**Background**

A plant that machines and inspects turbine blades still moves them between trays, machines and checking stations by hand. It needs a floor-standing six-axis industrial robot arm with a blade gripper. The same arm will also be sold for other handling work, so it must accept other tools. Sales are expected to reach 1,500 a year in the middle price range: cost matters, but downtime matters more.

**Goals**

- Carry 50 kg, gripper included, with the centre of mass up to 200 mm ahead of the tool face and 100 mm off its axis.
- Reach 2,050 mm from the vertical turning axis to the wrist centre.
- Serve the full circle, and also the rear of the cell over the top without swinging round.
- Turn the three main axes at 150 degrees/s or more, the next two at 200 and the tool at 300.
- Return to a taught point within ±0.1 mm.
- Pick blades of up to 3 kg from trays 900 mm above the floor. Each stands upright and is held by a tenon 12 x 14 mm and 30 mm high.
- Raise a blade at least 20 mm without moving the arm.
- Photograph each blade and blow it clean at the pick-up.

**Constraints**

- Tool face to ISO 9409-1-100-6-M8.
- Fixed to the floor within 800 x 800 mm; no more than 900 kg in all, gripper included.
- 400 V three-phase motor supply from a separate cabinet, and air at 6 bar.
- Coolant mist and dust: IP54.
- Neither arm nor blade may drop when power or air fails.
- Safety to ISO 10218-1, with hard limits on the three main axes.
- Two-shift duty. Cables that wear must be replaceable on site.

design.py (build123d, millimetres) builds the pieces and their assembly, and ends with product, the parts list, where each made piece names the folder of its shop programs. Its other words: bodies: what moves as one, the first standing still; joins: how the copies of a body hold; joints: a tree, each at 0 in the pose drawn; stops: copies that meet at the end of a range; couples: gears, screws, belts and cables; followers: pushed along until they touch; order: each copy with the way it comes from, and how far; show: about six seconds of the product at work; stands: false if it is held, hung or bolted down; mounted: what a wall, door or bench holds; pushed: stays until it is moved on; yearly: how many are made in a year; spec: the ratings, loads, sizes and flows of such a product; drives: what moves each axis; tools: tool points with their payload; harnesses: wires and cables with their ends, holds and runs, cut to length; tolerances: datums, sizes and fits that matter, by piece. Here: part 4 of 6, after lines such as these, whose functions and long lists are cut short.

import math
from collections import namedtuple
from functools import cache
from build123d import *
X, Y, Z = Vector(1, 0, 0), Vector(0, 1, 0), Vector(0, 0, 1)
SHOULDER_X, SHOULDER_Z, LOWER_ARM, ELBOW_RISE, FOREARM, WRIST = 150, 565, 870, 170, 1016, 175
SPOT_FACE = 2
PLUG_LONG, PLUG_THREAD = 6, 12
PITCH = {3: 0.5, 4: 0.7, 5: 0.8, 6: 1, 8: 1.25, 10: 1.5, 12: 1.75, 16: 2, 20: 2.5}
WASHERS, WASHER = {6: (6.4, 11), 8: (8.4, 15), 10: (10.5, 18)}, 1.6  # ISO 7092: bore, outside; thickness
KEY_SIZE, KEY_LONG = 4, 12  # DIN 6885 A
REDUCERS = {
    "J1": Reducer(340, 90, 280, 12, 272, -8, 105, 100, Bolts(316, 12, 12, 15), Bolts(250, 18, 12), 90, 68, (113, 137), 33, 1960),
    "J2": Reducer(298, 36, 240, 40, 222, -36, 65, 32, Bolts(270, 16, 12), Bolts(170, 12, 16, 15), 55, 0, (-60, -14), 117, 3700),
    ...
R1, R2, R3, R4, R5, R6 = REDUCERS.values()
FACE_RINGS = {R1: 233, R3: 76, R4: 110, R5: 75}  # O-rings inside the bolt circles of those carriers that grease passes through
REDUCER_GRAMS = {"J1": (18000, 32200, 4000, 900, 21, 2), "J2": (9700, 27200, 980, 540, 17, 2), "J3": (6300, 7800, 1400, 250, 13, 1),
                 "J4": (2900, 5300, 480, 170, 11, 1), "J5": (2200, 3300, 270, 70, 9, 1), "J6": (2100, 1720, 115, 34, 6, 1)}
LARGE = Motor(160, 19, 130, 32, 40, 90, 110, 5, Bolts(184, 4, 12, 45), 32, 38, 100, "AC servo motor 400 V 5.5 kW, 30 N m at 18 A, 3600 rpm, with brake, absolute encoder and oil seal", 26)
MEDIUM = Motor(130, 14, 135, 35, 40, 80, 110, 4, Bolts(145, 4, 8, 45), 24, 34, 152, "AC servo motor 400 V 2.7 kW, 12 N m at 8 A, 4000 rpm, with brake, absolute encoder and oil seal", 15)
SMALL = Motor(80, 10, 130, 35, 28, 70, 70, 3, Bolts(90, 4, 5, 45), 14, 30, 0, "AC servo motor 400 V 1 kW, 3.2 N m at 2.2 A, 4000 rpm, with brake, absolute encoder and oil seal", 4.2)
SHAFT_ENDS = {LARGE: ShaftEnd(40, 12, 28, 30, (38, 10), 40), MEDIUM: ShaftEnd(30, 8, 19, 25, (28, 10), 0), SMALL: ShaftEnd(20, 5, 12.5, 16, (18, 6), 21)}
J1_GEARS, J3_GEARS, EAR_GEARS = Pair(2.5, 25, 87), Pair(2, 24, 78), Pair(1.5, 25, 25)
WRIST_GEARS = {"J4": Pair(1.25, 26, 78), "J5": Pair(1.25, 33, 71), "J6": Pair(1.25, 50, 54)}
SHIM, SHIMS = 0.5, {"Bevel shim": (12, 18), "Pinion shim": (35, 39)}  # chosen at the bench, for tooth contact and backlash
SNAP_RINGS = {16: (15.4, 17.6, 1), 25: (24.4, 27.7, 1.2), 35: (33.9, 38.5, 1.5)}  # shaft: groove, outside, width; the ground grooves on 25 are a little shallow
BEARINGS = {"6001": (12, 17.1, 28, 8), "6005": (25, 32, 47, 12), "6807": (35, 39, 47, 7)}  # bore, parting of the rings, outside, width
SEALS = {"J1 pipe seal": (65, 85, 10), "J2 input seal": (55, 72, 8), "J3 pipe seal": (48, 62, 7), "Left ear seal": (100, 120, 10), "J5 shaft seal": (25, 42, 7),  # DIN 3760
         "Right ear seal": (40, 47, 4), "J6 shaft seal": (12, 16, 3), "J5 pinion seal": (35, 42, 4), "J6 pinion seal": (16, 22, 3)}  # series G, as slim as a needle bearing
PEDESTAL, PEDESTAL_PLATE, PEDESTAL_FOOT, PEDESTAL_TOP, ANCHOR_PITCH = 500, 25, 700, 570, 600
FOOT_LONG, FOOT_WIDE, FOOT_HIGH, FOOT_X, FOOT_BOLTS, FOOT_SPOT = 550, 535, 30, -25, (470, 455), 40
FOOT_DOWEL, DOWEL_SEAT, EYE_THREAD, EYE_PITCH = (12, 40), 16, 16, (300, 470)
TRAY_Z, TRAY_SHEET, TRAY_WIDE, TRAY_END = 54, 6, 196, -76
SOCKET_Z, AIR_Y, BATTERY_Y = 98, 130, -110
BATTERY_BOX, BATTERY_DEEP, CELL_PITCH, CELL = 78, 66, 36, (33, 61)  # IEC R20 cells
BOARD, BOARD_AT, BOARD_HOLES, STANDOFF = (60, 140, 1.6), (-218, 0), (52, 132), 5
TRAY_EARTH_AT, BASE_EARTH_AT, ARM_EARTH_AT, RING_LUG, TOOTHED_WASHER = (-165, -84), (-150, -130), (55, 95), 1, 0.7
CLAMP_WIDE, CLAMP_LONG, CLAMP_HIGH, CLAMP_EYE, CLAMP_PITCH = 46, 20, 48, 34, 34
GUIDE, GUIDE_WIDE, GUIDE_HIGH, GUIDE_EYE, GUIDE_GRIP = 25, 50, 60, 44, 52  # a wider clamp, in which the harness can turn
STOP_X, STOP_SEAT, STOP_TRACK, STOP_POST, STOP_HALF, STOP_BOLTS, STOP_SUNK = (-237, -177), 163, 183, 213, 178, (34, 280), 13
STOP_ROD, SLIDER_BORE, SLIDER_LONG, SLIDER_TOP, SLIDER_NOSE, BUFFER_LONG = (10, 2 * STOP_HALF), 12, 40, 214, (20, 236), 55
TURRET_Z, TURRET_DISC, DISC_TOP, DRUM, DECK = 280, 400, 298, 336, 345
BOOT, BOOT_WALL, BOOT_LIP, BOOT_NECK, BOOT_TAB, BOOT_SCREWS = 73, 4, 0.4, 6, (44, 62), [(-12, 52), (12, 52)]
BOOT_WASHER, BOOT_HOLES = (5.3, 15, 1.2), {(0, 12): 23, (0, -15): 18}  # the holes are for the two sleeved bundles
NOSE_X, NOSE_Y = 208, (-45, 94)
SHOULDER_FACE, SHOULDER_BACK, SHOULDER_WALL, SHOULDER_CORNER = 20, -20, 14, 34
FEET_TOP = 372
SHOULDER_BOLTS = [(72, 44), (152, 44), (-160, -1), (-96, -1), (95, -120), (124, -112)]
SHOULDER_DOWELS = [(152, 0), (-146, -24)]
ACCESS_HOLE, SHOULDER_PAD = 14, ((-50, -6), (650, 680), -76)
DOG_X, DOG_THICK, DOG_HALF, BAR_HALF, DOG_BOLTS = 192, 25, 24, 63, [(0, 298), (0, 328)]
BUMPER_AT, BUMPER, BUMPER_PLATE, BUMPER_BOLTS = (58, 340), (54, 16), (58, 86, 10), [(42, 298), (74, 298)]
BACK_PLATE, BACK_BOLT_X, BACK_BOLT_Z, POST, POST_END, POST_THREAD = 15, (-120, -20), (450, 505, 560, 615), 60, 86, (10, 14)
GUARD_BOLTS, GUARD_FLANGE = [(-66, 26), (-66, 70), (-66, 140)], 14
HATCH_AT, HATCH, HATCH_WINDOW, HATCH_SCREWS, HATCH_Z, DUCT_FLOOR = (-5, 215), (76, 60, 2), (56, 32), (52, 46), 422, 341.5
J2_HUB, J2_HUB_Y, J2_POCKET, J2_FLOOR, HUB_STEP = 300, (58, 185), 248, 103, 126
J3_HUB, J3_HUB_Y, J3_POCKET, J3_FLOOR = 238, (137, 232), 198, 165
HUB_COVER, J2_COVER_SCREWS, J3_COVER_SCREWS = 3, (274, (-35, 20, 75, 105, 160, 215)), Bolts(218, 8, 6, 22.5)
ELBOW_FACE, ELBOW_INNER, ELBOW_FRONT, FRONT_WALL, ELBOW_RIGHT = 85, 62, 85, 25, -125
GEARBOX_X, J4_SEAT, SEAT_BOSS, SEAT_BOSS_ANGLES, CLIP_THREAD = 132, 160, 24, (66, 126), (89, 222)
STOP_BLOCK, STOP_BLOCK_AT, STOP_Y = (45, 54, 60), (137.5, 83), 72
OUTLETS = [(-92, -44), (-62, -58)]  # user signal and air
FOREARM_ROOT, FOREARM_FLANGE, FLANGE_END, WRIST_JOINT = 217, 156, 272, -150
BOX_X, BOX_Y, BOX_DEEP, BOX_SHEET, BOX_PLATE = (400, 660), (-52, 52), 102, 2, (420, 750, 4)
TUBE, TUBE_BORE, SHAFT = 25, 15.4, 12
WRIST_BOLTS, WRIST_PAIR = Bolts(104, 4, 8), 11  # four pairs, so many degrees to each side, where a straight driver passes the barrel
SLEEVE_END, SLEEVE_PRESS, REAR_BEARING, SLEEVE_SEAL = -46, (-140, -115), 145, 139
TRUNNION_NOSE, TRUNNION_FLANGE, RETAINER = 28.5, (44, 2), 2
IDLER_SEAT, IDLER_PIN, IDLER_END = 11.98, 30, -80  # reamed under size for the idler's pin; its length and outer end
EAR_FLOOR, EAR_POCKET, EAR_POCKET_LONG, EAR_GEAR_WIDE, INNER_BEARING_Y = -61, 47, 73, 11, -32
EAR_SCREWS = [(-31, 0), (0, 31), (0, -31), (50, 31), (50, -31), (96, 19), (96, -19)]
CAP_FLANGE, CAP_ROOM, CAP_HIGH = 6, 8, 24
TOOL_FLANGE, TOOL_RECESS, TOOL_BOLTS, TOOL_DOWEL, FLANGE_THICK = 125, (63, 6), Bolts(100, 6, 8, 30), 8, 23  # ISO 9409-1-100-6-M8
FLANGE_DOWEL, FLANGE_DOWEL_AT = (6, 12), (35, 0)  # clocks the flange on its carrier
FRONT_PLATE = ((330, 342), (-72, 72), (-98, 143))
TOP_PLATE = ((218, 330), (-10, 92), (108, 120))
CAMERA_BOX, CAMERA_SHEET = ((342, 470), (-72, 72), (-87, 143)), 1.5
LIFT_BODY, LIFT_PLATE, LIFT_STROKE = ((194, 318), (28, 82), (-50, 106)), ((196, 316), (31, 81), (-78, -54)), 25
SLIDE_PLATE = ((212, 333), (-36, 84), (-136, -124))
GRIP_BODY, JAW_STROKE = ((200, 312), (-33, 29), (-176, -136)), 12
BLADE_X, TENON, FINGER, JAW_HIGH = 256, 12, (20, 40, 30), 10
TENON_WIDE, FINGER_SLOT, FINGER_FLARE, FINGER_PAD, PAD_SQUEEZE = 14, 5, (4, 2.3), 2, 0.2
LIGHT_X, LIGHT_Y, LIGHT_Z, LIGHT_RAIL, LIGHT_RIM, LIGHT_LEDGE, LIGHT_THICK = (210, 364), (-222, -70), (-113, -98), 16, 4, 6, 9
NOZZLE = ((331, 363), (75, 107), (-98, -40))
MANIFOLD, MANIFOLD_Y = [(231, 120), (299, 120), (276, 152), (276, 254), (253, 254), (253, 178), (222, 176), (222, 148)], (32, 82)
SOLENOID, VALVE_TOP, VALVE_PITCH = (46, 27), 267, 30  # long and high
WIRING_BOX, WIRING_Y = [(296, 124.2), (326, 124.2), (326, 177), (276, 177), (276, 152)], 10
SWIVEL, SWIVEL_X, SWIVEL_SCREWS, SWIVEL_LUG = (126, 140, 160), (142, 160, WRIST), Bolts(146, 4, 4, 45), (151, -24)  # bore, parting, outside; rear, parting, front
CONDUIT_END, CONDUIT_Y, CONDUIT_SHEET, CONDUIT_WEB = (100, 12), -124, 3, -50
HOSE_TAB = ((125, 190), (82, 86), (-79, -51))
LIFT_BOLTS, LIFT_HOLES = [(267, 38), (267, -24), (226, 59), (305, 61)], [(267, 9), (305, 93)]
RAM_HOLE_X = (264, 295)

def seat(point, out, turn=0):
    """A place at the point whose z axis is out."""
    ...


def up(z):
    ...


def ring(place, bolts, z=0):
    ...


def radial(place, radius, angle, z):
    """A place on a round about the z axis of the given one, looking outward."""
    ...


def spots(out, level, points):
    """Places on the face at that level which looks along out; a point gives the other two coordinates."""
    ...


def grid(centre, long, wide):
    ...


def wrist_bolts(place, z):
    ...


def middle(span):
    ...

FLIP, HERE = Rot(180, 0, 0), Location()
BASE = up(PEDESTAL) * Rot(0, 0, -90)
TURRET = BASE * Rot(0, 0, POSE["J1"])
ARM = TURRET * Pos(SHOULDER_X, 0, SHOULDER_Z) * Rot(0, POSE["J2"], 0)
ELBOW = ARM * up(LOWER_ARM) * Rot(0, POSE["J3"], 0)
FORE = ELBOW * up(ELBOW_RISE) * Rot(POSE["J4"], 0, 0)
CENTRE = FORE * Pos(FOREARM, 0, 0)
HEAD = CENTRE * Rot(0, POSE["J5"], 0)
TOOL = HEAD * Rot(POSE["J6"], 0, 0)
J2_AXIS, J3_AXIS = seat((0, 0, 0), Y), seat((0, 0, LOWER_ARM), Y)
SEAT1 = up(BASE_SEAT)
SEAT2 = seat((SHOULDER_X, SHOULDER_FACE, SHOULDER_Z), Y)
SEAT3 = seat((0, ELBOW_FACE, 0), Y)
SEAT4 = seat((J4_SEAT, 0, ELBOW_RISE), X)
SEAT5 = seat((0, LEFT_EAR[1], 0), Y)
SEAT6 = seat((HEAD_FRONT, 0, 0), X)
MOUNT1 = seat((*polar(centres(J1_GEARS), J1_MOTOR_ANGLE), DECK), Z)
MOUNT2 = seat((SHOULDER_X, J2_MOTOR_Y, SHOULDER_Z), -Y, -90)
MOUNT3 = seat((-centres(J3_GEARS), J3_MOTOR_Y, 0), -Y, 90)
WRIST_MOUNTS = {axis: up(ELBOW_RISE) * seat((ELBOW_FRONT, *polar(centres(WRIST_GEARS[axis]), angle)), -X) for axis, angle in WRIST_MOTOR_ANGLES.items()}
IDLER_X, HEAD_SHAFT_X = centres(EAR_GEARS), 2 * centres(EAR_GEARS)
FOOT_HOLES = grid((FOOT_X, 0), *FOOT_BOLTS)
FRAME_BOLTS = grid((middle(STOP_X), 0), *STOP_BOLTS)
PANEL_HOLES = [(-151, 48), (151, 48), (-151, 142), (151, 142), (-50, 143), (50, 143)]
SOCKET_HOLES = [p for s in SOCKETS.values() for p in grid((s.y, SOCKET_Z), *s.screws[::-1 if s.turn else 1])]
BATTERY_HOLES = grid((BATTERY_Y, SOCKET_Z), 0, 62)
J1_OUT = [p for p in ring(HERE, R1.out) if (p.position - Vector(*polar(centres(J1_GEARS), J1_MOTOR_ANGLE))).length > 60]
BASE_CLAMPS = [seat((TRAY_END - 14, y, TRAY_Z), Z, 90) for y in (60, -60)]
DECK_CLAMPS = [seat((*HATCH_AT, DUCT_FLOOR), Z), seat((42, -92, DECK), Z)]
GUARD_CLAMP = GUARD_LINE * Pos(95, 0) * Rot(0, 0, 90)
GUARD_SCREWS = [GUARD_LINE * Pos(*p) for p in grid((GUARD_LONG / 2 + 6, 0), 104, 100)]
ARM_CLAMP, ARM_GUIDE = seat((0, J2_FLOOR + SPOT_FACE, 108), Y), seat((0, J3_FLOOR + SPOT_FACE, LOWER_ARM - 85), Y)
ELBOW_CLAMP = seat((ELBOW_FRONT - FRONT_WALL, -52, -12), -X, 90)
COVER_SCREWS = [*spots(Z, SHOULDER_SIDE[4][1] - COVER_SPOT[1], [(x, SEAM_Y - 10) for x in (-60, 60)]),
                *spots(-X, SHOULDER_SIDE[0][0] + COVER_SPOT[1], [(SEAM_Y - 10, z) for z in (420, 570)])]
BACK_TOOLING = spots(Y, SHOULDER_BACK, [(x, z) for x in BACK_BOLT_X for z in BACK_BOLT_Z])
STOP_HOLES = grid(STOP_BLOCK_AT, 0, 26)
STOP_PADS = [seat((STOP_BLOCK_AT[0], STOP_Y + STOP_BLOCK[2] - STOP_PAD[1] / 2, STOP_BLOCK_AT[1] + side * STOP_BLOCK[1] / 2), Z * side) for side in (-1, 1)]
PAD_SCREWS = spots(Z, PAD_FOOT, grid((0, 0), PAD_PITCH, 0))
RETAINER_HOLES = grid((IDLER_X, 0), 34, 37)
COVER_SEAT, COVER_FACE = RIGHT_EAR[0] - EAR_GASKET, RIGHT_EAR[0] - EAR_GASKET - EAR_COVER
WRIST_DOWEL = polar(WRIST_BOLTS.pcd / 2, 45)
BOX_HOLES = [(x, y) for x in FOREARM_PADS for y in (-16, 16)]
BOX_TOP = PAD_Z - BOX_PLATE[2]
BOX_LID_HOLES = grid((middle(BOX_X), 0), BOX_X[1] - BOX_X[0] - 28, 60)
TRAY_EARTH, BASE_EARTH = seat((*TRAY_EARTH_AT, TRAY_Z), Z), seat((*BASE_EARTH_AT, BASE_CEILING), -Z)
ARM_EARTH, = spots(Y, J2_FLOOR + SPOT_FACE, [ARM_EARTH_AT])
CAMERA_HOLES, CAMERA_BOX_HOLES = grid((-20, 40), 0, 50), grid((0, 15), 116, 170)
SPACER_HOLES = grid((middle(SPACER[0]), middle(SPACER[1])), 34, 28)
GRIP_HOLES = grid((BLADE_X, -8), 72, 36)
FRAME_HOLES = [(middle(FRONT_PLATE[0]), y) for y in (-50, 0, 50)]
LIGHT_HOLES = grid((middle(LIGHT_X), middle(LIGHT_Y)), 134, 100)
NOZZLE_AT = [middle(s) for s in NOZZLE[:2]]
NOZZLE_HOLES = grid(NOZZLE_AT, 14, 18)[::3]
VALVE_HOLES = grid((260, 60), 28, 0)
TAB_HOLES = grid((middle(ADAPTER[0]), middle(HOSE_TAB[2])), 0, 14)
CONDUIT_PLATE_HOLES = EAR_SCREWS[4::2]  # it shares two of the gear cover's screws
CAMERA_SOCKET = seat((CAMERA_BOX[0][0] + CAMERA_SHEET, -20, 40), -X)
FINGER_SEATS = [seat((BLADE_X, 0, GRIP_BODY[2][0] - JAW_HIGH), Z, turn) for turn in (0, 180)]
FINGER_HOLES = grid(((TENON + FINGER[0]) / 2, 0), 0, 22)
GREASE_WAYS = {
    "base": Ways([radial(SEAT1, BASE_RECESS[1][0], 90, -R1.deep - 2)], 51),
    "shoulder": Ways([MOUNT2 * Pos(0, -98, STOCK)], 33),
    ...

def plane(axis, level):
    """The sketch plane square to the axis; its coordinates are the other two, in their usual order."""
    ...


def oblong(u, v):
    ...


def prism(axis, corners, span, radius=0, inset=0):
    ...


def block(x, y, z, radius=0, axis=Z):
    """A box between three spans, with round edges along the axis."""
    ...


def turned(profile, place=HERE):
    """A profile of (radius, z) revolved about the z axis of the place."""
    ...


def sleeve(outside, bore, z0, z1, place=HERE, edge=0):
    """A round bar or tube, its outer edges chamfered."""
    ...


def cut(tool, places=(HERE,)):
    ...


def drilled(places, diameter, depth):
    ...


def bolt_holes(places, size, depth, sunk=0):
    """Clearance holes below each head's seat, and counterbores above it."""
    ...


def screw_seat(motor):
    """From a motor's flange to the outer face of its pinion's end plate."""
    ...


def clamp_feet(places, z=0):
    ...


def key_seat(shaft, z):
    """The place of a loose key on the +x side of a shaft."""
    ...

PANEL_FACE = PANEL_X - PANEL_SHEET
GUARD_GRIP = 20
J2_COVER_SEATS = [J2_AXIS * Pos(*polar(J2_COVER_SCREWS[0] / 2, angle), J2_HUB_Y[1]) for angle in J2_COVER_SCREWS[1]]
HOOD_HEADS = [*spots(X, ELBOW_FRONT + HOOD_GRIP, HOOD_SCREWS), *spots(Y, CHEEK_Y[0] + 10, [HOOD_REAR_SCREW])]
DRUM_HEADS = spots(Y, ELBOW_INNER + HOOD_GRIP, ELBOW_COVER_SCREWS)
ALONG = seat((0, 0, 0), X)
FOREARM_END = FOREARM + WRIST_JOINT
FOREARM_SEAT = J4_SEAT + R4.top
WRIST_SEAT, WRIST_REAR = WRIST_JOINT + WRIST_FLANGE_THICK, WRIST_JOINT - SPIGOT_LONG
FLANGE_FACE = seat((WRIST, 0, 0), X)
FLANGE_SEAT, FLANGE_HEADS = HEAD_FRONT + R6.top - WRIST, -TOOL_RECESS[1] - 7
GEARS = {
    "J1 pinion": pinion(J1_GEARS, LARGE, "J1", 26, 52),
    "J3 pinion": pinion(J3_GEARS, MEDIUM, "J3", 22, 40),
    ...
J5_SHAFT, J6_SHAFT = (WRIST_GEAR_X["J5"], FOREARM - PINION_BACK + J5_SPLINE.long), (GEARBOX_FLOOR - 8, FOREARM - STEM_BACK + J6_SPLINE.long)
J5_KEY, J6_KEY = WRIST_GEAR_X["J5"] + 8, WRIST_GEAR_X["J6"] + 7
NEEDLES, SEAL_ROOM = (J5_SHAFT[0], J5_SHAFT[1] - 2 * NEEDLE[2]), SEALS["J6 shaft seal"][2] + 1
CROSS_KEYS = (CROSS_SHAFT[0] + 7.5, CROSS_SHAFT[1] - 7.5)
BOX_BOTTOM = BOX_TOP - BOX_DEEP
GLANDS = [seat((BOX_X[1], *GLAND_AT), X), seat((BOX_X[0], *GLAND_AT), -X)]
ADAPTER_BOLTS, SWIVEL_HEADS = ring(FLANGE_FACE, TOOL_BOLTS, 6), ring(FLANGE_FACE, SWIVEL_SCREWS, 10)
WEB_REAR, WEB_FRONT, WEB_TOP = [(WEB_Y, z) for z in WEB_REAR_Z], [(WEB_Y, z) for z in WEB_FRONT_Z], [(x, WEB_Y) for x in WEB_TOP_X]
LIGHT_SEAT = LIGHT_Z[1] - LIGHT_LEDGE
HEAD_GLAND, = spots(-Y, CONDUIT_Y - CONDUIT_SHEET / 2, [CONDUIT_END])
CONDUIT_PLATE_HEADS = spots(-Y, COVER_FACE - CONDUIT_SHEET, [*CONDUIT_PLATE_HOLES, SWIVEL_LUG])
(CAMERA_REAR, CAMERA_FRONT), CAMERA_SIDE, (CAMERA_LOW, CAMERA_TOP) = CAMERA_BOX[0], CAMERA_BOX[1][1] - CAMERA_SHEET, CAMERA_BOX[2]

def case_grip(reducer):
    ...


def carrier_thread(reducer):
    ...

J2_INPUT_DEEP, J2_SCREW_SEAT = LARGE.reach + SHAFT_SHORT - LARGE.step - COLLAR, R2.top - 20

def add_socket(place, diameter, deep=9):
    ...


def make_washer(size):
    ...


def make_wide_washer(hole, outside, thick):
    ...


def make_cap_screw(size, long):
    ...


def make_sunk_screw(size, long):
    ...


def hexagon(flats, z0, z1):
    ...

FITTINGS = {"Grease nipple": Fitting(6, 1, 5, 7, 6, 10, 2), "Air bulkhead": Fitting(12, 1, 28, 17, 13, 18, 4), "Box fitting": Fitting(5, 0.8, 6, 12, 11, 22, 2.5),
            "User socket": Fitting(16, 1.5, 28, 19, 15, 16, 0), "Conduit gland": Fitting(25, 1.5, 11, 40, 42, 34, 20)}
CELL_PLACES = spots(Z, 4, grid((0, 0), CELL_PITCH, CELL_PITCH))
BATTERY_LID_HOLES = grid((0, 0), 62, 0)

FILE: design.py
def make_battery_box():
    half = BATTERY_BOX / 2
    with BuildPart() as part:
        add(block((-half, half), (-half, half), (0, BATTERY_DEEP), 12))
        cut(sleeve(CELL[0] + 1.4, 0, 0, BATTERY_DEEP), CELL_PLACES)
        bolt_holes(spots(Z, 4, grid((0, 0), 0, 62)), 4, 4, BATTERY_DEEP)
        drilled(spots(Z, BATTERY_DEEP, BATTERY_LID_HOLES), 4, 10)
    return part.part


def make_battery_lid():
    half = BATTERY_BOX / 2
    with BuildPart() as part:
        add(block((-half, half), (-half, half), (0, 4), 12))
        with Locations(*grid((0, 0), CELL_PITCH, CELL_PITCH)):
            add(sleeve(12, 0, 4 + CELL[1] - BATTERY_DEEP, 0))  # contacts
        bolt_holes(spots(Z, 4, BATTERY_LID_HOLES), 4, 4)
    return part.part


@cache
def make_cell():
    return turned([(0, 0), (CELL[0] / 2, 0), (CELL[0] / 2, CELL[1] - 1.5), (4.5, CELL[1] - 1.5), (4.5, CELL[1]), (0, CELL[1])])


# ======== Bought: the gripper's units
LIFT_Y = middle(LIFT_BODY[1])
LIFT_RODS, PISTON = [Pos(x, LIFT_Y) for x in (208, 290)], Pos(243, LIFT_Y)


def swivelled(point, long, angle):
    """The mouth of a fitting that points to the rear, and outward by the angle."""
    return Pos(*point) * Rot(0, 0, -angle) * seat((-long, 0, 0), -X)


PORTS = {**{name: swivelled((217, LIFT_BODY[1][1] + 12, z), 13, 14) for name, z in (("lift", 30), ("lower", 44))}, "grip": seat((GRIP_BODY[0][0] - 12, -20, -146), -X),
         "nozzle": swivelled((NOZZLE_AT[0], NOZZLE_AT[1] + 6, NOZZLE[2][1] + 12), 16, 14)}
VALVE_PORTS = {name: swivelled((x, y, z), 18, angle) for name, x, y, z, angle in (
    ("nozzle", MANIFOLD[4][0], 73, 245, 24), ("grip", MANIFOLD[4][0], 73, 226, 0), ("lift", MANIFOLD[6][0], 72, 168, 20), ("lower", MANIFOLD[6][0], 58, 156, 20),
    ("supply", MANIFOLD[4][0], 42, 244, 0))}


def add_port(place, long):
    """A push-in fitting for 6 mm hose."""
    add(sleeve(13, 0, -long, 0, place, 1))


def make_lift_cylinder():
    low = LIFT_BODY[2][0]
    with BuildPart() as part:
        add(block(*LIFT_BODY, 3))
        cut(sleeve(16.06, 0, low, 46), LIFT_RODS)
        cut(sleeve(12.06, 0, low, 0), [PISTON])
        cut(sleeve(32.06, 0, 10 - LIFT_STROKE, 22), [PISTON])
        bolt_holes(spots(Y, LIFT_BODY[1][1] - 14, LIFT_BOLTS), 5, 40, 14)
        drilled(spots(Y, LIFT_BODY[1][1], LIFT_HOLES), 7, 10)
        for x in (200, 214):  # grooves for the end switches
            cut(block((x - 2, x + 2), (LIFT_BODY[1][1] - 3, LIFT_BODY[1][1]), LIFT_BODY[2]))
        add(block((208, 218), (LIFT_BODY[1][1], LIFT_BODY[1][1] + 12), (26, 48)))
        add_port(PORTS["lift"], 14)
        add_port(PORTS["lower"], 14)
    return part.part


def make_lift_ram():
    with BuildPart() as part:
        add(block(*LIFT_PLATE, 3))
        with Locations(*LIFT_RODS):
            add(sleeve(16, 0, LIFT_PLATE[2][1], 42))
        add(sleeve(12, 0, LIFT_PLATE[2][1], 10, PISTON))
        add(sleeve(32, 0, 10, 22, PISTON))
        drilled(spots(-Z, LIFT_PLATE[2][0], SPACER_HOLES), 6, 14)
        drilled(spots(Y, LIFT_PLATE[1][1], [(x, middle(LIFT_PLATE[2])) for x in RAM_HOLE_X]), 6, 10)
    return part.part


def jaw_section(span, room=0):
    """The T of a jaw, or with room, of its way."""
    neck, head, z0, z1 = 8 + room, 15 + room, JAW_HIGH + 8 - room, JAW_HIGH + 28 + room
    return prism(X, [(-neck, JAW_HIGH - 1), (neck, JAW_HIGH - 1), (neck, z0), (head, z0), (head, z1), (-head, z1), (-head, z0), (-neck, z0)], span)


JAW_PINION, RACK_Z = 12, (JAW_HIGH + 29, JAW_HIGH + 36)


def jaw_rack(stroke=0, room=0):
    """A jaw's rack, whose teeth aren't drawn, or its way"""
    return block((-16 - room, 16 + stroke + room), (JAW_PINION / 2 - room, 14 + room), (RACK_Z[0] - room, RACK_Z[1] + room))


def make_jaw_pinion():
    return sleeve(JAW_PINION - 0.1, 0, *RACK_Z) + sleeve(5, 0, RACK_Z[0] - 8, RACK_Z[1])


def make_gripper_body():
    with BuildPart() as part:
        add(block(*GRIP_BODY, 4))
        cut(jaw_section((TENON / 2 - 2, TENON / 2 + FINGER[0] + JAW_STROKE), 0.04), FINGER_SEATS)
        cut(jaw_rack(JAW_STROKE, 1), FINGER_SEATS)
        cut(sleeve(JAW_PINION, 0, RACK_Z[0] - 0.05, RACK_Z[1] + 0.05, FINGER_SEATS[0]))
        cut(sleeve(5.06, 0, RACK_Z[0] - 8.05, RACK_Z[1], FINGER_SEATS[0]))
        drilled(spots(Z, GRIP_BODY[2][1], GRIP_HOLES), 5, 10)
        add_port(PORTS["grip"], 14)
    return part.part


@cache
def make_jaw():
    span = (TENON / 2, TENON / 2 + FINGER[0])
    with BuildPart() as part:
        add(block(span, (-FINGER[1] / 2, FINGER[1] / 2), (0, JAW_HIGH - 0.5)))
        add(jaw_section(span))
        add(jaw_rack())
        add(block((span[0], 16), (JAW_PINION / 2, 14), (RACK_Z[0] - 2, RACK_Z[1])))
        drilled(spots(-Z, 0, FINGER_HOLES), 5, 8.5)
    return part.part


def make_nozzle():
    low, high = NOZZLE[2]
    with BuildPart() as part:
        add(block(*NOZZLE, 3))
        add(sleeve(8, 0, low - 78, low, Pos(*NOZZLE_AT), 1))
        add(sleeve(12, 0, high, high + 22, Pos(NOZZLE_AT[0], NOZZLE_AT[1] + 6), 2))
        add_port(PORTS["nozzle"], 15)
        drilled(spots(-Z, low, NOZZLE_HOLES), 4, 10)
    return part.part


VALVE_SOCKET = seat((MANIFOLD[4][0] - 3, middle((WIRING_Y, MANIFOLD_Y[0])), 246), -X)
VALVE_OUTLETS = spots(-Y, WIRING_Y - 10, [(306, z) for z in (138, 164)])  # for camera and light
VALVE_SEATS = [Pos(MANIFOLD[3][0], MANIFOLD_Y[1], VALVE_TOP - k * VALVE_PITCH) for k in range(3)]  # the upper, outer corner of each valve's foot
SILENCER = seat((MANIFOLD[4][0], 70, 199), -X)


@cache
def make_valve_block():
    """The manifold, on whose front the valves stand."""
    with BuildPart() as part:
        add(prism(Y, MANIFOLD, MANIFOLD_Y))
        drilled(spots(Y, MANIFOLD_Y[1], [(264, z) for z in (180, 205, 232)]), 8, 3)  # plugged cross drillings
        drilled(spots(-Z, MANIFOLD[0][1], VALVE_HOLES), 5, 12)
    return part.part


@cache
def make_solenoid_valve():
    long, high = SOLENOID
    wide = MANIFOLD_Y[1] - MANIFOLD_Y[0]
    with BuildPart() as part:
        add(block((0, long), (-wide, 0), (-high, 0), 3, X))
        add(block((-4, 22), (0, 3), (2 - high, -2), 3, Y))  # coil
        add(block((22, long + 4), (-wide - 18, 4 - wide), (5 - high, -5), 3, Y))  # plug
    return part.part


@cache
def make_valve_cap():
    long, high = SOLENOID
    return block((long, long + 5), (-28, -1), (2 - high, -2), 3, X)


@cache
def make_valve_button():
    """Overrides the valve by hand."""
    long, high = SOLENOID
    return block((long - 17, long - 1), (0, 5), (6 - high, -4), 4, Y)


def make_valve_wiring_box():
    with BuildPart() as part:
        add(prism(Y, WIRING_BOX, (WIRING_Y, MANIFOLD_Y[1])))
        add(block((MANIFOLD[4][0] + 9, WIRING_BOX[0][0]), (WIRING_Y, MANIFOLD_Y[0]), (MANIFOLD[2][1], VALVE_TOP - 9), 4, Y))
        for place in (VALVE_SOCKET, *VALVE_OUTLETS):
            add_socket(place, 12)
    return part.part


def make_valve_fittings(*names):
    """Push-in fittings for 6 mm hose, on a common plate."""
    ports = [VALVE_PORTS[name] for name in names]
    (x, *_), ys, zs = zip(*[(port * up(-18)).position for port in ports])
    with BuildPart() as part:
        add(block((x - 2, x), (min(ys) - 7.5, max(ys) + 7.5), (min(zs) - 7.5, max(zs) + 7.5), 6, X))
        for port in ports:
            add(turned([(0, -21), (6.5, -21), (6.5, -5), (5, -5), (5, -3), (7, -3), (7, -1), (6, 0), (0, 0)], port))
        split(bisect_by=plane(X, x), keep=Keep.BOTTOM)
    return part.part


def make_silencer():
    with BuildPart() as part:
        hexagon(17, 0, 6)
        add(sleeve(16, 0, 5, 22, edge=3))
    return part.part


def on_swivel(angle):
    """A place on the collar of the feed-through's hub."""
    return radial(ALONG, SWIVEL[2] / 2, angle, middle(SWIVEL_X[1:]) + 0.2)


SWIVEL_IN = {name: Pos(SWIVEL_X[0], -76, z) * Rot(0, 0, 20) * seat((-long, 0, 0), -X) for name, z, long in (("lead", CONDUIT_END[1] - 8, 3), ("air", CONDUIT_END[1] + 7, 8))}
SWIVEL_OUT = {"lead": on_swivel(-8) * up(6), "air": on_swivel(-20) * up(12)}


def make_swivel_housing():
    """Its brushes, bearings and seals are not drawn"""
    _, parting, outside = SWIVEL
    with BuildPart() as part:
        add(sleeve(outside, 0, *SWIVEL_X[:2], ALONG, 1))
        add(block(SWIVEL_X[:2], (COVER_FACE, 0), (SWIVEL_LUG[1] - 8, CONDUIT_END[1] + 16), 3, X))
        add(sleeve(9, 0, -8, 0, SWIVEL_IN["lead"], 1))
        add_port(SWIVEL_IN["air"], 13)
        cut(sleeve(parting + 0.06, 0, SWIVEL_X[0] - 10, SWIVEL_X[1], ALONG))
        drilled(spots(-Y, COVER_FACE, [SWIVEL_LUG]), 4, 9)
    return part.part


def make_swivel_hub():
    hole, parting, outside = SWIVEL
    rear, step, front = SWIVEL_X
    with BuildPart() as part:
        add(sleeve(parting, hole, rear, front, ALONG))
        add(sleeve(outside, hole, step + 0.5, front, ALONG, 1))
        add(sleeve(9, 0, -9, 0, SWIVEL_OUT["lead"], 1))
        add(sleeve(12, 0, -15, 0, SWIVEL_OUT["air"], 1))
        drilled(ring(FLANGE_FACE, SWIVEL_SCREWS), 4, 9)
    return part.part


def make_camera():
    rear = CAMERA_REAR + CAMERA_SHEET
    with BuildPart() as part:
        add(block((rear, rear + 62), (-42, 42), (0, 110), 6))
        add(sleeve(46, 0, -60, 1, Pos(rear + 34, 0), 2))
        drilled(spots(-X, rear, CAMERA_HOLES), 4, 8)
        add_socket(CAMERA_SOCKET, 12)
    return part.part


def make_camera_glass():
    return block((CAMERA_REAR + CAMERA_SHEET, CAMERA_FRONT - CAMERA_SHEET), (-CAMERA_SIDE, CAMERA_SIDE), (CAMERA_LOW + 2, CAMERA_LOW + 6), 2)


def make_panel_light():
    with BuildPart() as part:
        add(prism(Z, oblong(LIGHT_X, LIGHT_Y), (LIGHT_Z[1], LIGHT_Z[1] + LIGHT_THICK), 8, LIGHT_RIM))
        drilled(spots(-Z, LIGHT_Z[1], LIGHT_HOLES), 4, 7)
    return part.part


def make_blade():
    """The turbine blade that is carried, by the tenon at its tip; z = 0 is the fingers' underside."""
    with BuildPart() as part:
        for z, chord, thick, twist in ((-1, 46, 16, -30), (-116, 54, 26, -48)):
            with BuildSketch(Plane.XY.offset(z)):
                Ellipse(chord / 2, thick / 2, rotation=twist)
        loft()
        add(block((-TENON / 2, TENON / 2), (-TENON_WIDE / 2, TENON_WIDE / 2), (-2, FINGER[2])))
        add(block((-24, 24), (-24, 24), (-186, -116), 2))
        add(prism(X, [(-24, -186), (-35, -196), (-35, -212), (35, -212), (35, -196), (24, -186)], (-33, 35)))
    return part.part


# ======== Where the drives stand
def way(place):
    """The z axis of a place."""
    return Plane(place).z_dir


def meshed(wheel, wheel_teeth, place, teeth):
    """The place turned about its axis until a gear there meshes with the wheel."""
    def bearing(of, to):
        point = (of.inverse() * to).position
        return math.degrees(math.atan2(point.Y, point.X))

    rolled = bearing(wheel, place) * wheel_teeth * way(wheel).dot(way(place))
    return place * Rot(0, 0, bearing(place, wheel) + (180 + rolled) / teeth)


CASE = {"J1": BASE * SEAT1, "J2": TURRET * SEAT2, "J3": ELBOW * SEAT3, "J4": ELBOW * SEAT4, "J5": HEAD * SEAT5, "J6": HEAD * SEAT6}
CARRIER = {"J1": TURRET * SEAT1, "J2": ARM * J2_AXIS * up(SHOULDER_FACE), "J3": ARM * J3_AXIS * up(ELBOW_FACE), "J4": FORE * ALONG * up(J4_SEAT),
           "J5": CENTRE * SEAT5, "J6": TOOL * SEAT6}
MOTORS = {"J1": LARGE, "J2": LARGE, "J3": MEDIUM, "J4": SMALL, "J5": SMALL, "J6": SMALL}
MOUNT = {"J1": TURRET * MOUNT1, "J2": TURRET * MOUNT2, "J3": ELBOW * MOUNT3, **{axis: ELBOW * mount for axis, mount in WRIST_MOUNTS.items()}}
STATOR = {axis: mount * FLIP for axis, mount in MOUNT.items()}
SHAFTS = ELBOW * up(ELBOW_RISE) * ALONG
INPUT = {**CASE, "J2": CASE["J2"] * Rot(0, 0, 90)}
FIRST_STAGE = {"J1": (INPUT["J1"], J1_GEARS), "J3": (INPUT["J3"], J3_GEARS), "J4": (INPUT["J4"], WRIST_GEARS["J4"]),
               "J5": (SHAFTS, WRIST_GEARS["J5"]), "J6": (SHAFTS, WRIST_GEARS["J6"])}
ROTOR = {"J2": STATOR["J2"], **{axis: meshed(wheel, pair.wheel, STATOR[axis], pair.pinion) for axis, (wheel, pair) in FIRST_STAGE.items()}}
BEVEL_PINIONS = SHAFTS * up(FOREARM) * FLIP
CROSS = HEAD * seat((0, 0, 0), -Y)
IDLER = meshed(CROSS, EAR_GEARS.wheel, CROSS * Pos(IDLER_X, 0), EAR_GEARS.pinion)
SECOND = meshed(IDLER, EAR_GEARS.pinion, CROSS * Pos(HEAD_SHAFT_X, 0), EAR_GEARS.wheel)
EAR_BEARING = -EAR_FLOOR - BEARINGS["6001"][3]
BEARING_PLACES = {"6001": [SHAFTS * up(J6_SHAFT[0]), *[shaft * up(z) for shaft in (CROSS, SECOND) for z in (-INNER_BEARING_Y, EAR_BEARING)]],
                  "6005": [SHAFTS * up(FOREARM_SEAT)],
                  "6807": [BEVEL_PINIONS * up(z) for z in (-SLEEVE_END, REAR_BEARING)]}
NEEDLE_PLACES = [*[SHAFTS * up(z) for z in NEEDLES], IDLER * up(RETAINER + 1.5 - EAR_FLOOR)]
KEY_PLACES = [shaft * key_seat(diameter, z) for shaft, diameter, keys in ((SHAFTS, SHAFT, [J6_KEY]), (SHAFTS, TUBE, [J5_KEY]), (CROSS, SHAFT, CROSS_KEYS),
                                                                          (SECOND, SHAFT, CROSS_KEYS)) for z in keys]
DOWEL_PLACES = [*[TURRET * p * up(-10) for p in spots(Z, DECK, SHOULDER_DOWELS)],
                TOOL * FLANGE_FACE * Pos(-TOOL_BOLTS.pcd / 2, 0, -10), FORE * seat((FOREARM_END - 10, *WRIST_DOWEL), X)]
BATTERY = BASE * seat((PANEL_FACE, BATTERY_Y, SOCKET_Z), -X)
USER_SOCKET, USER_AIR = (ELBOW * p for p in spots(X, ELBOW_FRONT, OUTLETS))
AIR_INLET = BASE * seat((PANEL_FACE, AIR_Y, SOCKET_Z), -X)
STAND = BASE * Pos(FOOT_X, 0, -PEDESTAL)
ARM_CLAMPS = [BASE * BASE_CLAMPS[0], TURRET * DECK_CLAMPS[0], TURRET * GUARD_CLAMP, ARM * ARM_CLAMP, ELBOW * ELBOW_CLAMP]
TURRET_CLAMPS = [BASE * BASE_CLAMPS[1], TURRET * DECK_CLAMPS[1]]
CONDUIT_GLANDS = [*[FORE * place for place in GLANDS], HEAD * HEAD_GLAND]
ARM_BUNDLE, TURRET_BUNDLE = 22, 17
PLUG_PLACES = [link * place * up(-1) for link, ways in zip((BASE, TURRET, ELBOW, ELBOW, CENTRE, HEAD), GREASE_WAYS.values()) for place in ways.plugs]
PLUG_PLACES.append(CASE["J5"] * up(R5.high + CAP_HIGH - 1))
EARTH_WASHERS = [BASE * TRAY_EARTH, ARM * ARM_EARTH, BASE * BASE_EARTH]  # under the ring lugs, on spots that are masked from the paint
EARTH_STUDS = [place * up(TOOTHED_WASHER + RING_LUG) for place in EARTH_WASHERS]


# ======== Cap screws: body, size, length, and the place under each head
# Class 12.9. All but the earth studs and the battery lid's are set with threadlocker, which also seals the threads that open into a grease room.
# In and on aluminium they are tightened to 60 % of their proof load: M5 8 kN, M6 12 kN, M8 21 kN, M10 34 kN.
def on(link, places):
    return [link * place for place in places]


def case_bolts(axis, long, extra=0):
    reducer = REDUCERS[axis]
    return reducer.case.size, long, ring(CASE[axis], reducer.case, case_grip(reducer) + extra)


def motor_bolts(axis, long):
    motor = MOTORS[axis]
    return motor.bolts.size, long, ring(MOUNT[axis], motor.bolts, motor.flange)


def pinion_screw(axis):
    motor = MOTORS[axis]
    return f"{axis} rotor", SHAFT_ENDS[motor].thread, SHAFT_ENDS[motor].screw, [ROTOR[axis] * up(screw_seat(motor))]


SCREWS = {
    **{f"{axis} pinion screw": pinion_screw(axis) for axis in FIRST_STAGE},
    "J2 input screw": ("J2 rotor", SHAFT_ENDS[LARGE].thread, 100, [INPUT["J2"] * up(J2_SCREW_SEAT)]),
    "Foot bolt": ("base", 20, 50, on(BASE, spots(Z, FOOT_HIGH - SPOT_FACE, FOOT_HOLES))),
    "Panel screw": ("base", 6, 12, on(BASE, spots(-X, PANEL_FACE, PANEL_HOLES))),
    "Socket screw": ("base", 4, 8, on(BASE, spots(-X, PANEL_FACE - 4, SOCKET_HOLES + BATTERY_HOLES))),
    "Battery lid screw": ("base", 4, 12, on(BATTERY, spots(Z, BATTERY_DEEP + 4, BATTERY_LID_HOLES))),
    "Board screw": ("base", 3, 10, on(BASE, spots(Z, TRAY_Z + STANDOFF + BOARD[2], grid(BOARD_AT, *BOARD_HOLES)))),
    "Earth stud": ("base", 6, 8, EARTH_STUDS[:1]),
    "Base earth stud": ("base", 6, 10, EARTH_STUDS[2:]),
    "Stop frame bolt": ("base", 12, 25, on(BASE, spots(Z, STOP_TRACK - STOP_SUNK, FRAME_BOLTS))),
    "Base clamp screw": ("base", 6, 55, clamp_feet(on(BASE, BASE_CLAMPS), CLAMP_HIGH)),
    "J1 case bolt": ("base", *case_bolts("J1", 100)),
    "J1 output bolt": ("turret", R1.out.size, 60, on(TURRET * up(DECK - 14), J1_OUT)),
    "J1 motor bolt": ("turret", *motor_bolts("J1", 35)),
    "Shoulder bolt": ("turret", 12, 45, on(TURRET, spots(Z, FEET_TOP, SHOULDER_BOLTS))),
    "Boot screw": ("turret", 5, 12, on(TURRET, spots(Z, DECK + BOOT_WALL + BOOT_WASHER[2], BOOT_SCREWS))),
    "Dog bolt": ("turret", 12, 45, on(TURRET, spots(X, DOG_X + DOG_THICK, DOG_BOLTS))),
    "Back plate bolt": ("turret", 8, 30, [TURRET * p * up(BACK_PLATE) for p in BACK_TOOLING]),
    "Hatch screw": ("turret", 4, 10, on(TURRET, spots(Z, HATCH_Z + HATCH[2], grid(HATCH_AT, *HATCH_SCREWS)))),
    "Bumper bolt": ("turret", 8, 25, on(TURRET, spots(X, NOSE_X + BUMPER_PLATE[2], BUMPER_BOLTS))),
    "J2 case bolt": ("turret", *case_bolts("J2", 45)),
    "J2 motor bolt": ("turret", *motor_bolts("J2", 35)),
    "Turret clamp screw": ("turret", 6, 55, clamp_feet(on(TURRET, [*DECK_CLAMPS, GUARD_CLAMP]), CLAMP_HIGH)),
    "Guard bolt": ("turret", 8, 30, on(TURRET, spots(Z, DECK + GUARD_FLANGE, GUARD_BOLTS))),
    "Guard lid screw": ("turret", 6, 30, [TURRET * p * up(GUARD_GRIP) for p in GUARD_SCREWS]),
    "Turret cover screw": ("turret", 5, 12, on(TURRET, COVER_SCREWS)),
    "J2 output bolt": ("lower arm", R2.out.size, 40, ring(ARM * J2_AXIS, R2.out, J2_FLOOR)),
    "J3 output bolt": ("lower arm", R3.out.size, 35, ring(ARM * J3_AXIS, R3.out, J3_FLOOR)),
    "Arm clamp screw": ("lower arm", 6, 55, clamp_feet([ARM * ARM_CLAMP], CLAMP_HIGH)),
    "Guide screw": ("lower arm", 6, 60, clamp_feet([ARM * ARM_GUIDE], GUIDE_GRIP)),
    "Arm earth stud": ("lower arm", 6, 10, EARTH_STUDS[1:2]),
    "Hub cover screw": ("lower arm", 6, 12, [ARM * p * up(HUB_COVER) for p in J2_COVER_SEATS + ring(J3_AXIS, J3_COVER_SCREWS, J3_HUB_Y[1])]),
    "J3 case bolt": ("elbow", *case_bolts("J3", 55)),
    "J3 motor bolt": ("elbow", *motor_bolts("J3", 25)),
    "Stop block bolt": ("elbow", 12, 70, on(ELBOW, spots(Y, STOP_Y + STOP_BLOCK[2] - STOP_SUNK, STOP_HOLES))),
    "Stop pad screw": ("elbow", 5, 12, [ELBOW * pad * place for pad in STOP_PADS for place in PAD_SCREWS]),
    "J4 case bolt": ("elbow", *case_bolts("J4", 60)),
    "Wrist motor bolt": ("elbow", SMALL.bolts.size, 20, [p for axis in WRIST_MOUNTS for p in ring(MOUNT[axis], SMALL.bolts, SMALL.flange)]),
    "Elbow clamp screw": ("elbow", 6, 55, clamp_feet([ELBOW * ELBOW_CLAMP], CLAMP_HIGH)),

    "Elbow cover screw": ("elbow", 6, 30, on(ELBOW, DRUM_HEADS + HOOD_HEADS)),
    "J4 output bolt": ("forearm", R4.out.size, 65, ring(FORE * ALONG, R4.out, FLANGE_END + WASHER)),
    "Wrist bolt": ("forearm", WRIST_BOLTS.size, 35, wrist_bolts(CENTRE * ALONG, WRIST_SEAT + WASHER)),
    "J5 output bolt": ("forearm", R5.out.size, 60, ring(CARRIER["J5"], R5.out, R5.top - 10)),
    "Box screw": ("forearm", 6, 16, on(FORE, spots(-Z, BOX_TOP - BOX_SHEET, BOX_HOLES))),
    "Box lid screw": ("forearm", 4, 8, on(FORE, spots(-Z, BOX_BOTTOM, BOX_LID_HOLES))),
    "J5 case bolt": ("head", *case_bolts("J5", 55, CAP_FLANGE + WASHER)),
    "J6 case bolt": ("head", *case_bolts("J6", 55)),
    "Retainer screw": ("head", 4, 8, on(HEAD, spots(-Y, EAR_FLOOR - RETAINER, RETAINER_HOLES))),
    "Gear cover screw": ("head", 4, 16, on(HEAD, spots(-Y, COVER_FACE, [p for p in EAR_SCREWS if p not in CONDUIT_PLATE_HOLES]))),
    "Conduit plate screw": ("head", 4, 20, on(HEAD, CONDUIT_PLATE_HEADS[:2])),
    "Swivel arm screw": ("head", 4, 10, on(HEAD, CONDUIT_PLATE_HEADS[2:])),
    "J6 output bolt": ("tool", R6.out.size, 16, ring(TOOL * FLANGE_FACE, R6.out, FLANGE_HEADS)),
    "Tool bolt": ("tool", TOOL_BOLTS.size, 16, on(TOOL, ADAPTER_BOLTS)),
    "Web screw": ("tool", 6, 20, on(TOOL, spots(-X, WRIST + 7, WEB_REAR))),
    "Front plate screw": ("tool", 6, 16, on(TOOL, spots(X, FRONT_PLATE[0][1] - 7, WEB_FRONT))),
    "Camera box screw": ("tool", 3, 16, on(TOOL, spots(-X, FRONT_PLATE[0][0], CAMERA_BOX_HOLES))),
    "Camera screw": ("tool", 4, 20, on(TOOL, spots(-X, FRONT_PLATE[0][0], CAMERA_HOLES))),
    "Cylinder screw": ("tool", 5, 50, on(TOOL, spots(Y, LIFT_BODY[1][1] - 14, LIFT_BOLTS))),
    "Valve screw": ("tool", 5, 16, on(TOOL, spots(-Z, TOP_PLATE[2][0] + 6, VALVE_HOLES))),
    "Top plate screw": ("tool", 6, 25, on(TOOL, spots(Z, TOP_PLATE[2][1], WEB_TOP))),
    "Frame screw": ("tool", 5, 16, on(TOOL, spots(-Z, LIGHT_SEAT, FRAME_HOLES))),
    "Light screw": ("tool", 4, 12, on(TOOL, spots(-Z, LIGHT_SEAT, LIGHT_HOLES + NOZZLE_HOLES))),
    "Tab screw": ("tool", 4, 12, on(TOOL, spots(Y, HOSE_TAB[1][1], TAB_HOLES))),
    "Swivel screw": ("tool", 4, 16, on(TOOL, SWIVEL_HEADS)),
    "Gripper screw": ("lift", 5, 20, on(TOOL, spots(Z, SLIDE_PLATE[2][1], GRIP_HOLES))),
    "Spacer screw": ("lift", 6, 70, on(TOOL, spots(-Z, SLIDE_PLATE[2][0], SPACER_HOLES))),
    "Front finger screw": ("front jaw", 5, 30, on(TOOL * FINGER_SEATS[0], spots(-Z, 7 - FINGER[2], FINGER_HOLES))),
    "Rear finger screw": ("rear jaw", 5, 30, on(TOOL * FINGER_SEATS[1], spots(-Z, 7 - FINGER[2], FINGER_HOLES))),
}


WASHERED = ("J4 output bolt", "Wrist bolt", "J5 case bolt")  # these carry load and bear on aluminium
PAINTED_OVER = ("Dog bolt", "Bumper bolt")
WIDE_WASHERS = {"Boot screw": BOOT_WASHER}
SUNK_SCREWS = [f"{axis} pinion screw" for axis in FIRST_STAGE]
END_PLATES = {"J1": "J1 end plate-1", "J3": "J3 end plate-1", "J4": "Wrist end plate-1", "J5": "Wrist end plate-2", "J6": "Wrist end plate-3"}


def washers(name):
    _, size, _, places = SCREWS[name]
    return [place * (make_wide_washer(*WIDE_WASHERS[name]) if name in WIDE_WASHERS else make_washer(size)) for place in places]


def screws(name):
    _, size, long, places = SCREWS[name]
    return [place * (make_sunk_screw if name in SUNK_SCREWS else make_cap_screw)(size, long) for place in places]


# ======== Pieces
def one(*names):
    return [f"{name}-1" for name in names]


def each(name, *numbers):
    """Those copies of a piece; of a screw, all."""
    return [f"{name}-{k}" for k in numbers or range(1, len(SCREWS[name][3]) + 1)]


def under(copies):
    """The washers under those screws."""
    return [copy.replace("-", " washer-") for copy in copies if copy.split("-")[0] in (*WASHERED, *WIDE_WASHERS)]


def made(material, finish, *names):
    return {name: {"folder": name.lower().replace(" ", "_"), "material": material, "finish": finish} for name in names}


def bought(name, finish, grams, material="steel", **more):
    return {"bought": name, "finish": finish, "material": material, "grams": round(grams, 1), **more}


def threads(places, size, depth, pitch=None, male=False):
    return [{"male": male, "d": size, "pitch": pitch or PITCH[size], "from": list(p.position), "to": list((p * up(-depth)).position)} for p in places]


def drive_pieces(axis):
    reducer, motor = REDUCERS[axis], MOTORS[axis]
    name = f"{'hollow ' * bool(reducer.hollow)}cycloidal reducer {reducer.od}, {reducer.ratio}:1, {reducer.torque} N m"
    holes = [] if reducer is R5 else ring(HERE, reducer.out, reducer.top)
    case, carrier, shaft, bearing, seal, cord = REDUCER_GRAMS[axis]
    return {
        f"{axis} reducer case": bought(name, BLACK, case),
        f"{axis} reducer carrier": bought(name, "blackened steel", carrier, threads=threads(holes, reducer.out.size, carrier_thread(reducer))),
        f"{axis} reducer input": bought(name, "steel", shaft),
        f"{axis} main bearing": bought(name, "steel", bearing),
        f"{axis} output seal": bought(name, RUBBER, seal, "rubber FKM"),
        f"{axis} O-ring": bought(name, RUBBER, cord, "rubber NBR"),
        **({f"{axis} carrier O-ring": bought(name, RUBBER, cord, "rubber NBR")} if reducer in FACE_RINGS else {}),
        f"{axis} motor O-ring": bought(motor.name, RUBBER, 1, "rubber NBR"),
        f"{axis} motor stator": bought(motor.name, BLACK, 580 * motor.kg),
        f"{axis} motor rotor": bought(motor.name, "steel", 220 * motor.kg, threads=threads([up(motor.reach)], SHAFT_ENDS[motor].thread, SHAFT_ENDS[motor].deep)),
        f"{axis} brake": bought(motor.name, BLACK, 180 * motor.kg),
        f"{axis} encoder": bought(motor.name, "#c0281e plastic", 20 * motor.kg, "PA6"),
    }


def fitting(name, sold_as, finish, grams, material):
    sizes = FITTINGS[name]
    return {name: bought(sold_as, finish, grams, material, threads=threads([HERE], sizes.thread, sizes.stub, sizes.pitch, True))}


YELLOW, BLACK, RUBBER = "#f2c200 paint", "#141414 paint", "black rubber"
CYLINDER, GRIPPER = "guided air cylinder 32 x 25, 6 bar", "parallel gripper with rack and pinion, closed by springs, opened by two air cylinders 36 x 14, 6 bar"
VALVE_TERMINAL = "valve terminal, one 5/2 and two 3/2 solenoid valves 24 V 1 W on a manifold, with fittings, silencer and two M12 outlets"
FEED_THROUGH = "through-bore rotary feed-through, bore 126: eight slip rings of 2 A with leads, one air way of 10 bar"
PIECES = {
    **made("mild steel S235", "#8c918f paint", "Pedestal foot", "Pedestal column", "Pedestal gusset", "Pedestal bracket", "Pedestal top"),
    **made("cast iron", "#4b4f50 paint", "Base"),
    **made("ductile iron", YELLOW, "Turret plate", "Shoulder", "Lower arm"),
    **made("aluminium A356", YELLOW, "Turret cover", "Cable guard", "Guard lid", "Elbow cover", "Wrist motor cover"),
    **made("aluminium A356", YELLOW, "Elbow housing", "Forearm", "Wrist housing", "Tilting head"),  # heat-treated to T6
    **made("structural steel S355", YELLOW, "Stop dog"),
    **made("ductile iron", "#4b4f50 paint", "Stop frame"),
    **made("structural steel S355", "blackened steel", "Stop slider"),
    **made("steel DC01", "blackened steel", "Bearing retainer"),
    **made("rubber NBR", RUBBER, "Panel gasket", "Gear cover gasket", "Finger pad", "J1 boot"),
    **made("foam", RUBBER, "Duct seal"),
    **made("TPU", RUBBER, "Stop buffer", "Stop pad"),
    **made("mild steel S235", YELLOW, "Bumper plate", "Back plate", "Bumper post", "Duct hatch", "Stop block", "J2 hub cover", "J3 hub cover", "Gear cover"),
    **made("mild steel S235", "#4b4f50 paint", "Connector panel", "Panel tray"),
    **made("mild steel S235", "#b9b4ae paint", "Box plate"),
    **made("steel DC01", "#b9b4ae paint", "Junction box", "Junction lid"),
    **made("phosphor bronze", "bronze", "Thrust washer"),
    **made("case-hardening steel 16MnCr5", "steel", *GEARS, "Ear trunnion"),
    **made("acetal (POM)", "white plastic", "Shaft bush", "J1 pipe bush", "J3 pipe bush"),
    **made("alloy steel 42CrMo4", "steel", "J5 shaft", "J6 shaft", "Cross shaft"),
    **made("steel C45", "blackened steel", "J1 cable pipe", "J3 cable pipe", "Pinion sleeve", "Bearing spacer", "Tool flange", "Centring ring"),
    **made("steel C45", "steel", "J1 end plate", "J3 end plate", "Wrist end plate"),
    **made("aluminium 6061-T6", BLACK, "Wrist cap"),
    **made("aluminium 6061-T6", "aluminium", "Adapter plate", "Gripper web", "Front plate", "Top plate", "Hose tab", "Spacer block", "Slide plate", "Finger"),
    **made("aluminium 6061-T6", "#747870 paint", "Light frame"),
    **made("steel DC01", BLACK, "Conduit plate"),
    **made("stainless steel 304", "stainless steel", "Camera hood", "Camera back"),
    **made("FR4", "green plastic", "Encoder board"),
    **{name: piece for axis in REDUCERS for name, piece in drive_pieces(axis).items()},
    # The shop has no bevel gear generator: a gear maker cuts and laps these pairs to the drawing
    "J5 bevel pinion": bought("wrist gearbox set: lapped mitre pair, module 2.5, 20 teeth", "steel", 720),
    "J5 bevel gear": bought("wrist gearbox set: lapped mitre pair, module 2.5, 20 teeth", "steel", 115),
    "J6 bevel pinion": bought("wrist gearbox set: lapped mitre pair, module 2, 16 teeth", "steel", 185),
    "J6 bevel gear": bought("wrist gearbox set: lapped mitre pair, module 2, 16 teeth", "steel", 40),
    **{f"Bearing {name} {side}": {"bought": f"BEARING {name}"} for name in ("6001", "6005") for side in ("inner", "outer")},  # sealed (2RS), play C3
    **{f"Bearing 6807 {side}": bought("sealed ball bearing 6807 C3, 35 x 47 x 7", "steel", 14) for side in ("inner", "outer")},
    "Needle bearing": bought("needle bearing HK1210", "steel", 5),
    "Stem bearing": bought("needle bearing HK1612", "steel", 12),
    "Ear bearing": bought("needle bearing HK4012", "steel", 30),
    **{f"Snap ring {shaft}": bought(f"snap ring WR{shaft} for shafts", "blackened steel", shaft ** 2 / 500, "spring steel", flexible=True) for shaft in SNAP_RINGS},
    **{name: bought("shim ring {} x {}, from a set of 0.3 to 0.7 in steps of 0.05".format(*sizes), "steel", 0.4) for name, sizes in SHIMS.items()},
    **{f"{name} washer": bought(f"washer ISO 7092 M{SCREWS[name][1]}, 300 HV", "blackened steel", SCREWS[name][1] ** 2 / 45) for name in WASHERED},
    **{f"{name} washer": bought(f"washer ISO 7093 M{SCREWS[name][1]}", "zinc steel", (outside ** 2 - hole ** 2) * thick / 162)
       for name, (hole, outside, thick) in WIDE_WASHERS.items()},
    "Stop rod": bought("hardened shaft {} h6 x {}".format(*STOP_ROD), "steel", 219),
    "Foot dowel": {"bought": "ISO2338 {}x{}".format(*FOOT_DOWEL)},
    "Flange dowel": bought("diamond locating pin {} x {}".format(*FLANGE_DOWEL), "steel", 2.2),
    "Access plug": bought(f"blanking plug for a {ACCESS_HOLE} mm hole", RUBBER, 2, "rubber NBR"),
    "Tooling plug": bought("socket screw plug M8 with thread sealant", "zinc steel", 2, threads=threads([HERE], 8, PLUG_LONG, male=True)),
    "Key": bought(f"parallel key DIN 6885 A {KEY_SIZE} x {KEY_SIZE} x {KEY_LONG}", "steel", 1),
    "Dowel": {"bought": "ISO2338 8x20"},
    "Idler pin": bought(f"hardened dowel pin ISO 8734, 12 m6 x {IDLER_PIN}", "steel", 26),
    "Grease plug": bought("socket screw plug M6 with thread sealant", "zinc steel", 1, threads=threads([HERE], 6, PLUG_LONG, male=True)),
    "Toothed washer": bought("toothed lock washer DIN 6798 A 6.4", "zinc steel", 0.3),
    "Fitting nut": {"bought": "ISO4035 M5"},
    "Box nut": {"bought": "CLINCH M4"},
    "Camera box nut": {"bought": "CLINCH M3"},  # the hardened kind, for stainless sheet
    **{name: bought(f"shaft seal {'DIN 3760' if wide > 4 else 'G'} {shaft} x {outside} x {wide}", RUBBER, (outside ** 2 - shaft ** 2) * wide / 800, "rubber FKM")
       for name, (shaft, outside, wide) in SEALS.items()},
    **fitting("Grease nipple", "grease nipple DIN 71412 M6", "zinc steel", 3, "steel"),
    **fitting("Air bulkhead", "push-in bulkhead union M12 x 1 for 6 mm hose", "nickel", 15, "brass"),
    **fitting("Box fitting", "push-in fitting M5 for 6 mm hose", "nickel", 8, "brass"),
    **fitting("User socket", "panel socket M12, 8 pins", "nickel", 20, "brass"),
    **fitting("Conduit gland", "swivel conduit gland M25 x 1.5", "black plastic", 30, "PA6"),
    "Gland nut": bought("gland locknut M25 x 1.5", "black plastic", 3, "PA6", threads=threads([up(5)], 25, 5, 1.5)),
    "Bumper": bought("hard rubber buffer 54 x 16, 90 Shore A, with M10 stud", "#5a5048 rubber", 70, "rubber NBR", threads=threads([HERE], 10, BUMPER_PLATE[2] - 1, male=True)),
    "Arm clamp": bought(f"two-piece block clamp for {ARM_BUNDLE} mm", "black plastic", 35, "PP"),
    "Harness guide": bought(f"two-piece block clamp for {GUIDE} mm, smooth inside, for guiding hoses", "black plastic", 49, "PA6"),
    "Turret clamp": bought(f"two-piece block clamp for {TURRET_BUNDLE} mm", "black plastic", 38, "PP"),
    "Power socket": bought("heavy-duty panel socket 24B, a module of six cage clamps for each motor, 25 A, 690 V, earth terminals on its frame", "#8c918f paint", 380, "aluminium"),
    "Signal socket": bought("heavy-duty panel socket 6B, two modules of 17 contacts, 10 A, 160 V", "#8c918f paint", 200, "aluminium"),
    "Battery box": bought("battery box for 4 D cells in series, 6 V", "black plastic", 130, "ABS", threads=threads(spots(Z, BATTERY_DEEP, BATTERY_LID_HOLES), 4, 10)),
    "Battery lid": bought("lid of the battery box, with spring contacts", "black plastic", 30, "ABS"),
    "Cell": bought("alkaline cell IEC LR20, 1.5 V", "#b87333 paint", 140),
    "Board spacer": bought(f"spacer 6 x 3.2 x {STANDOFF}", "brass", 1, "brass"),
    "Lift cylinder": bought(CYLINDER, "aluminium", 2100, "aluminium"),
    "Lift ram": bought(CYLINDER, "aluminium", 800, threads=threads(spots(-Z, LIFT_PLATE[2][0], SPACER_HOLES), 6, 14)),
    "Gripper body": bought(GRIPPER, BLACK, 620, "aluminium", threads=threads(spots(Z, GRIP_BODY[2][1], GRIP_HOLES), 5, 10)),
    "Jaw": bought(GRIPPER, "blackened steel", 150, threads=threads(spots(-Z, 0, FINGER_HOLES), 5, 8.5)),
    "Jaw pinion": bought(GRIPPER, "steel", 8),
    "Nozzle": bought("blow-off nozzle with its valve body, 6 bar", "aluminium", 170, "aluminium", threads=threads(spots(-Z, NOZZLE[2][0], NOZZLE_HOLES), 4, 10)),
    "Valve block": bought(VALVE_TERMINAL, "aluminium", 420, "aluminium", threads=threads(spots(-Z, MANIFOLD[0][1], VALVE_HOLES), 5, 12)),
    "Solenoid valve": bought(VALVE_TERMINAL, "black plastic", 90, "PA6"),
    "Valve cap": bought(VALVE_TERMINAL, "#c4c6c2 plastic", 3, "PA6"),
    "Valve button": bought(VALVE_TERMINAL, "#c6d848 plastic", 1.5, "PA6"),
    "Valve wiring box": bought(VALVE_TERMINAL, "black plastic", 150, "PA6"),
    "Upper valve fittings": bought(VALVE_TERMINAL, "#2f5f9e plastic", 12, "PA6"),
    "Lower valve fittings": bought(VALVE_TERMINAL, "nickel", 30, "brass"),
    "Silencer": bought(VALVE_TERMINAL, "nickel", 20, "brass"),
    "Swivel housing": bought(FEED_THROUGH, BLACK, 320, "aluminium", threads=threads(spots(-Y, COVER_FACE, [SWIVEL_LUG]), 4, 9)),
    "Swivel hub": bought(FEED_THROUGH, BLACK, 480, "aluminium", threads=threads(ring(FLANGE_FACE, SWIVEL_SCREWS), 4, 9)),
    "Camera": bought("smart camera with lens, 24 V 6 W", BLACK, 650, "aluminium", threads=threads(spots(-X, CAMERA_REAR + CAMERA_SHEET, CAMERA_HOLES), 4, 8)),
    "Camera glass": bought("dark filter glass 125 x 141 x 4", "#04180c plastic", 175, "glass"),
    "Panel light": bought("LED panel light 24 V 8 W", "#23272a plastic", 300, "aluminium", threads=threads(spots(-Z, LIGHT_Z[1], LIGHT_HOLES), 4, 7)),
    "Blade": bought("turbine blade, the work", "stainless steel", 2700, prop=True),
    **{name: {"bought": f"ISO{10642 if name in SUNK_SCREWS else 4762} M{size}x{long}", "finish": YELLOW if name in PAINTED_OVER else "blackened steel"}
       for name, (_, size, long, _) in SCREWS.items()},
}


# ======== Bodies, joints and gearing
def housed(axis):
    """What stays with a reducer's case."""
    return one(f"{axis} reducer case", f"{axis} output seal", f"{axis} O-ring") + each(f"{axis} main bearing", 1, 2)


def carried(*axes):
    """What turns with a reducer's carrier."""
    return [f"{axis} {name}-1" for axis in axes for name in ("reducer carrier", "carrier O-ring") if f"{axis} {name}" in PIECES]


def reducer_unit(axis):
    return housed(axis) + carried(axis) + one(f"{axis} reducer input") * (axis in FIRST_STAGE)


def stator_unit(*axes):
    return [name for axis in axes for name in one(f"{axis} motor stator", f"{axis} brake", f"{axis} encoder", f"{axis} motor O-ring")]


VALVE_UNIT = [*one("Valve block", "Valve wiring box", "Upper valve fittings", "Lower valve fittings", "Silencer"),
              *each("Solenoid valve", 1, 2, 3), *each("Valve cap", 1, 2, 3), *each("Valve button", 1, 2)]
BODIES = {
    "base": one("Base"),
    "turret": one("Turret plate", "J1 pipe seal", "Shoulder", "J2 input seal", "Turret cover", "Stop dog", "Bumper plate", "Back plate", "Bumper post", "Cable guard", "Duct hatch",
                  "Guard lid", "J1 boot", "Duct seal") + carried("J1") + stator_unit("J1", "J2") + housed("J2") + each("Dowel", 1, 2) + each("Arm clamp", 2, 3) + each("Grease nipple", 1, 2)
    + each("Bumper", 1, 2) + each("Access plug", 1, 2) + each("Tooling plug", 1, 2, 3) + ["Turret clamp-2", "Grease plug-2"],
    "J1 stop": one("Stop slider"),
    "lower arm": one("Lower arm", "J3 hub cover", "J3 cable pipe") + carried("J2", "J3") + each("J2 hub cover", 1, 2) + each("J3 pipe bush", 1, 2)
    + ["Arm clamp-4", "Harness guide-1", "Toothed washer-2"],
    "elbow": one("Elbow housing", "J3 pipe seal", "Elbow cover", "Wrist motor cover", "Stop block", "User socket", "Bearing 6001 outer") + housed("J3") + housed("J4")
    + stator_unit("J3", "J4", "J5", "J6") + each("Stop pad", 1, 2) + each("Grease plug", 3, 4, 5) + ["Arm clamp-5", "Grease nipple-3", "Air bulkhead-2"],
    "forearm": one("Forearm", "Wrist housing", "Pinion sleeve", "Right ear seal", "Ear bearing", "Bearing 6005 outer", "Box plate", "Junction box", "Junction lid", "Box fitting", "Fitting nut")
    + carried("J4", "J5") + each("Bearing 6807 outer", 1, 2) + each("Dowel", 4) + each("Conduit gland", 1, 2) + each("Gland nut", 1, 2)
    + each("Box nut", 1, 2, 3, 4) + each("Grease plug", 6, 7) + one("J5 shaft seal", "J5 pinion seal"),
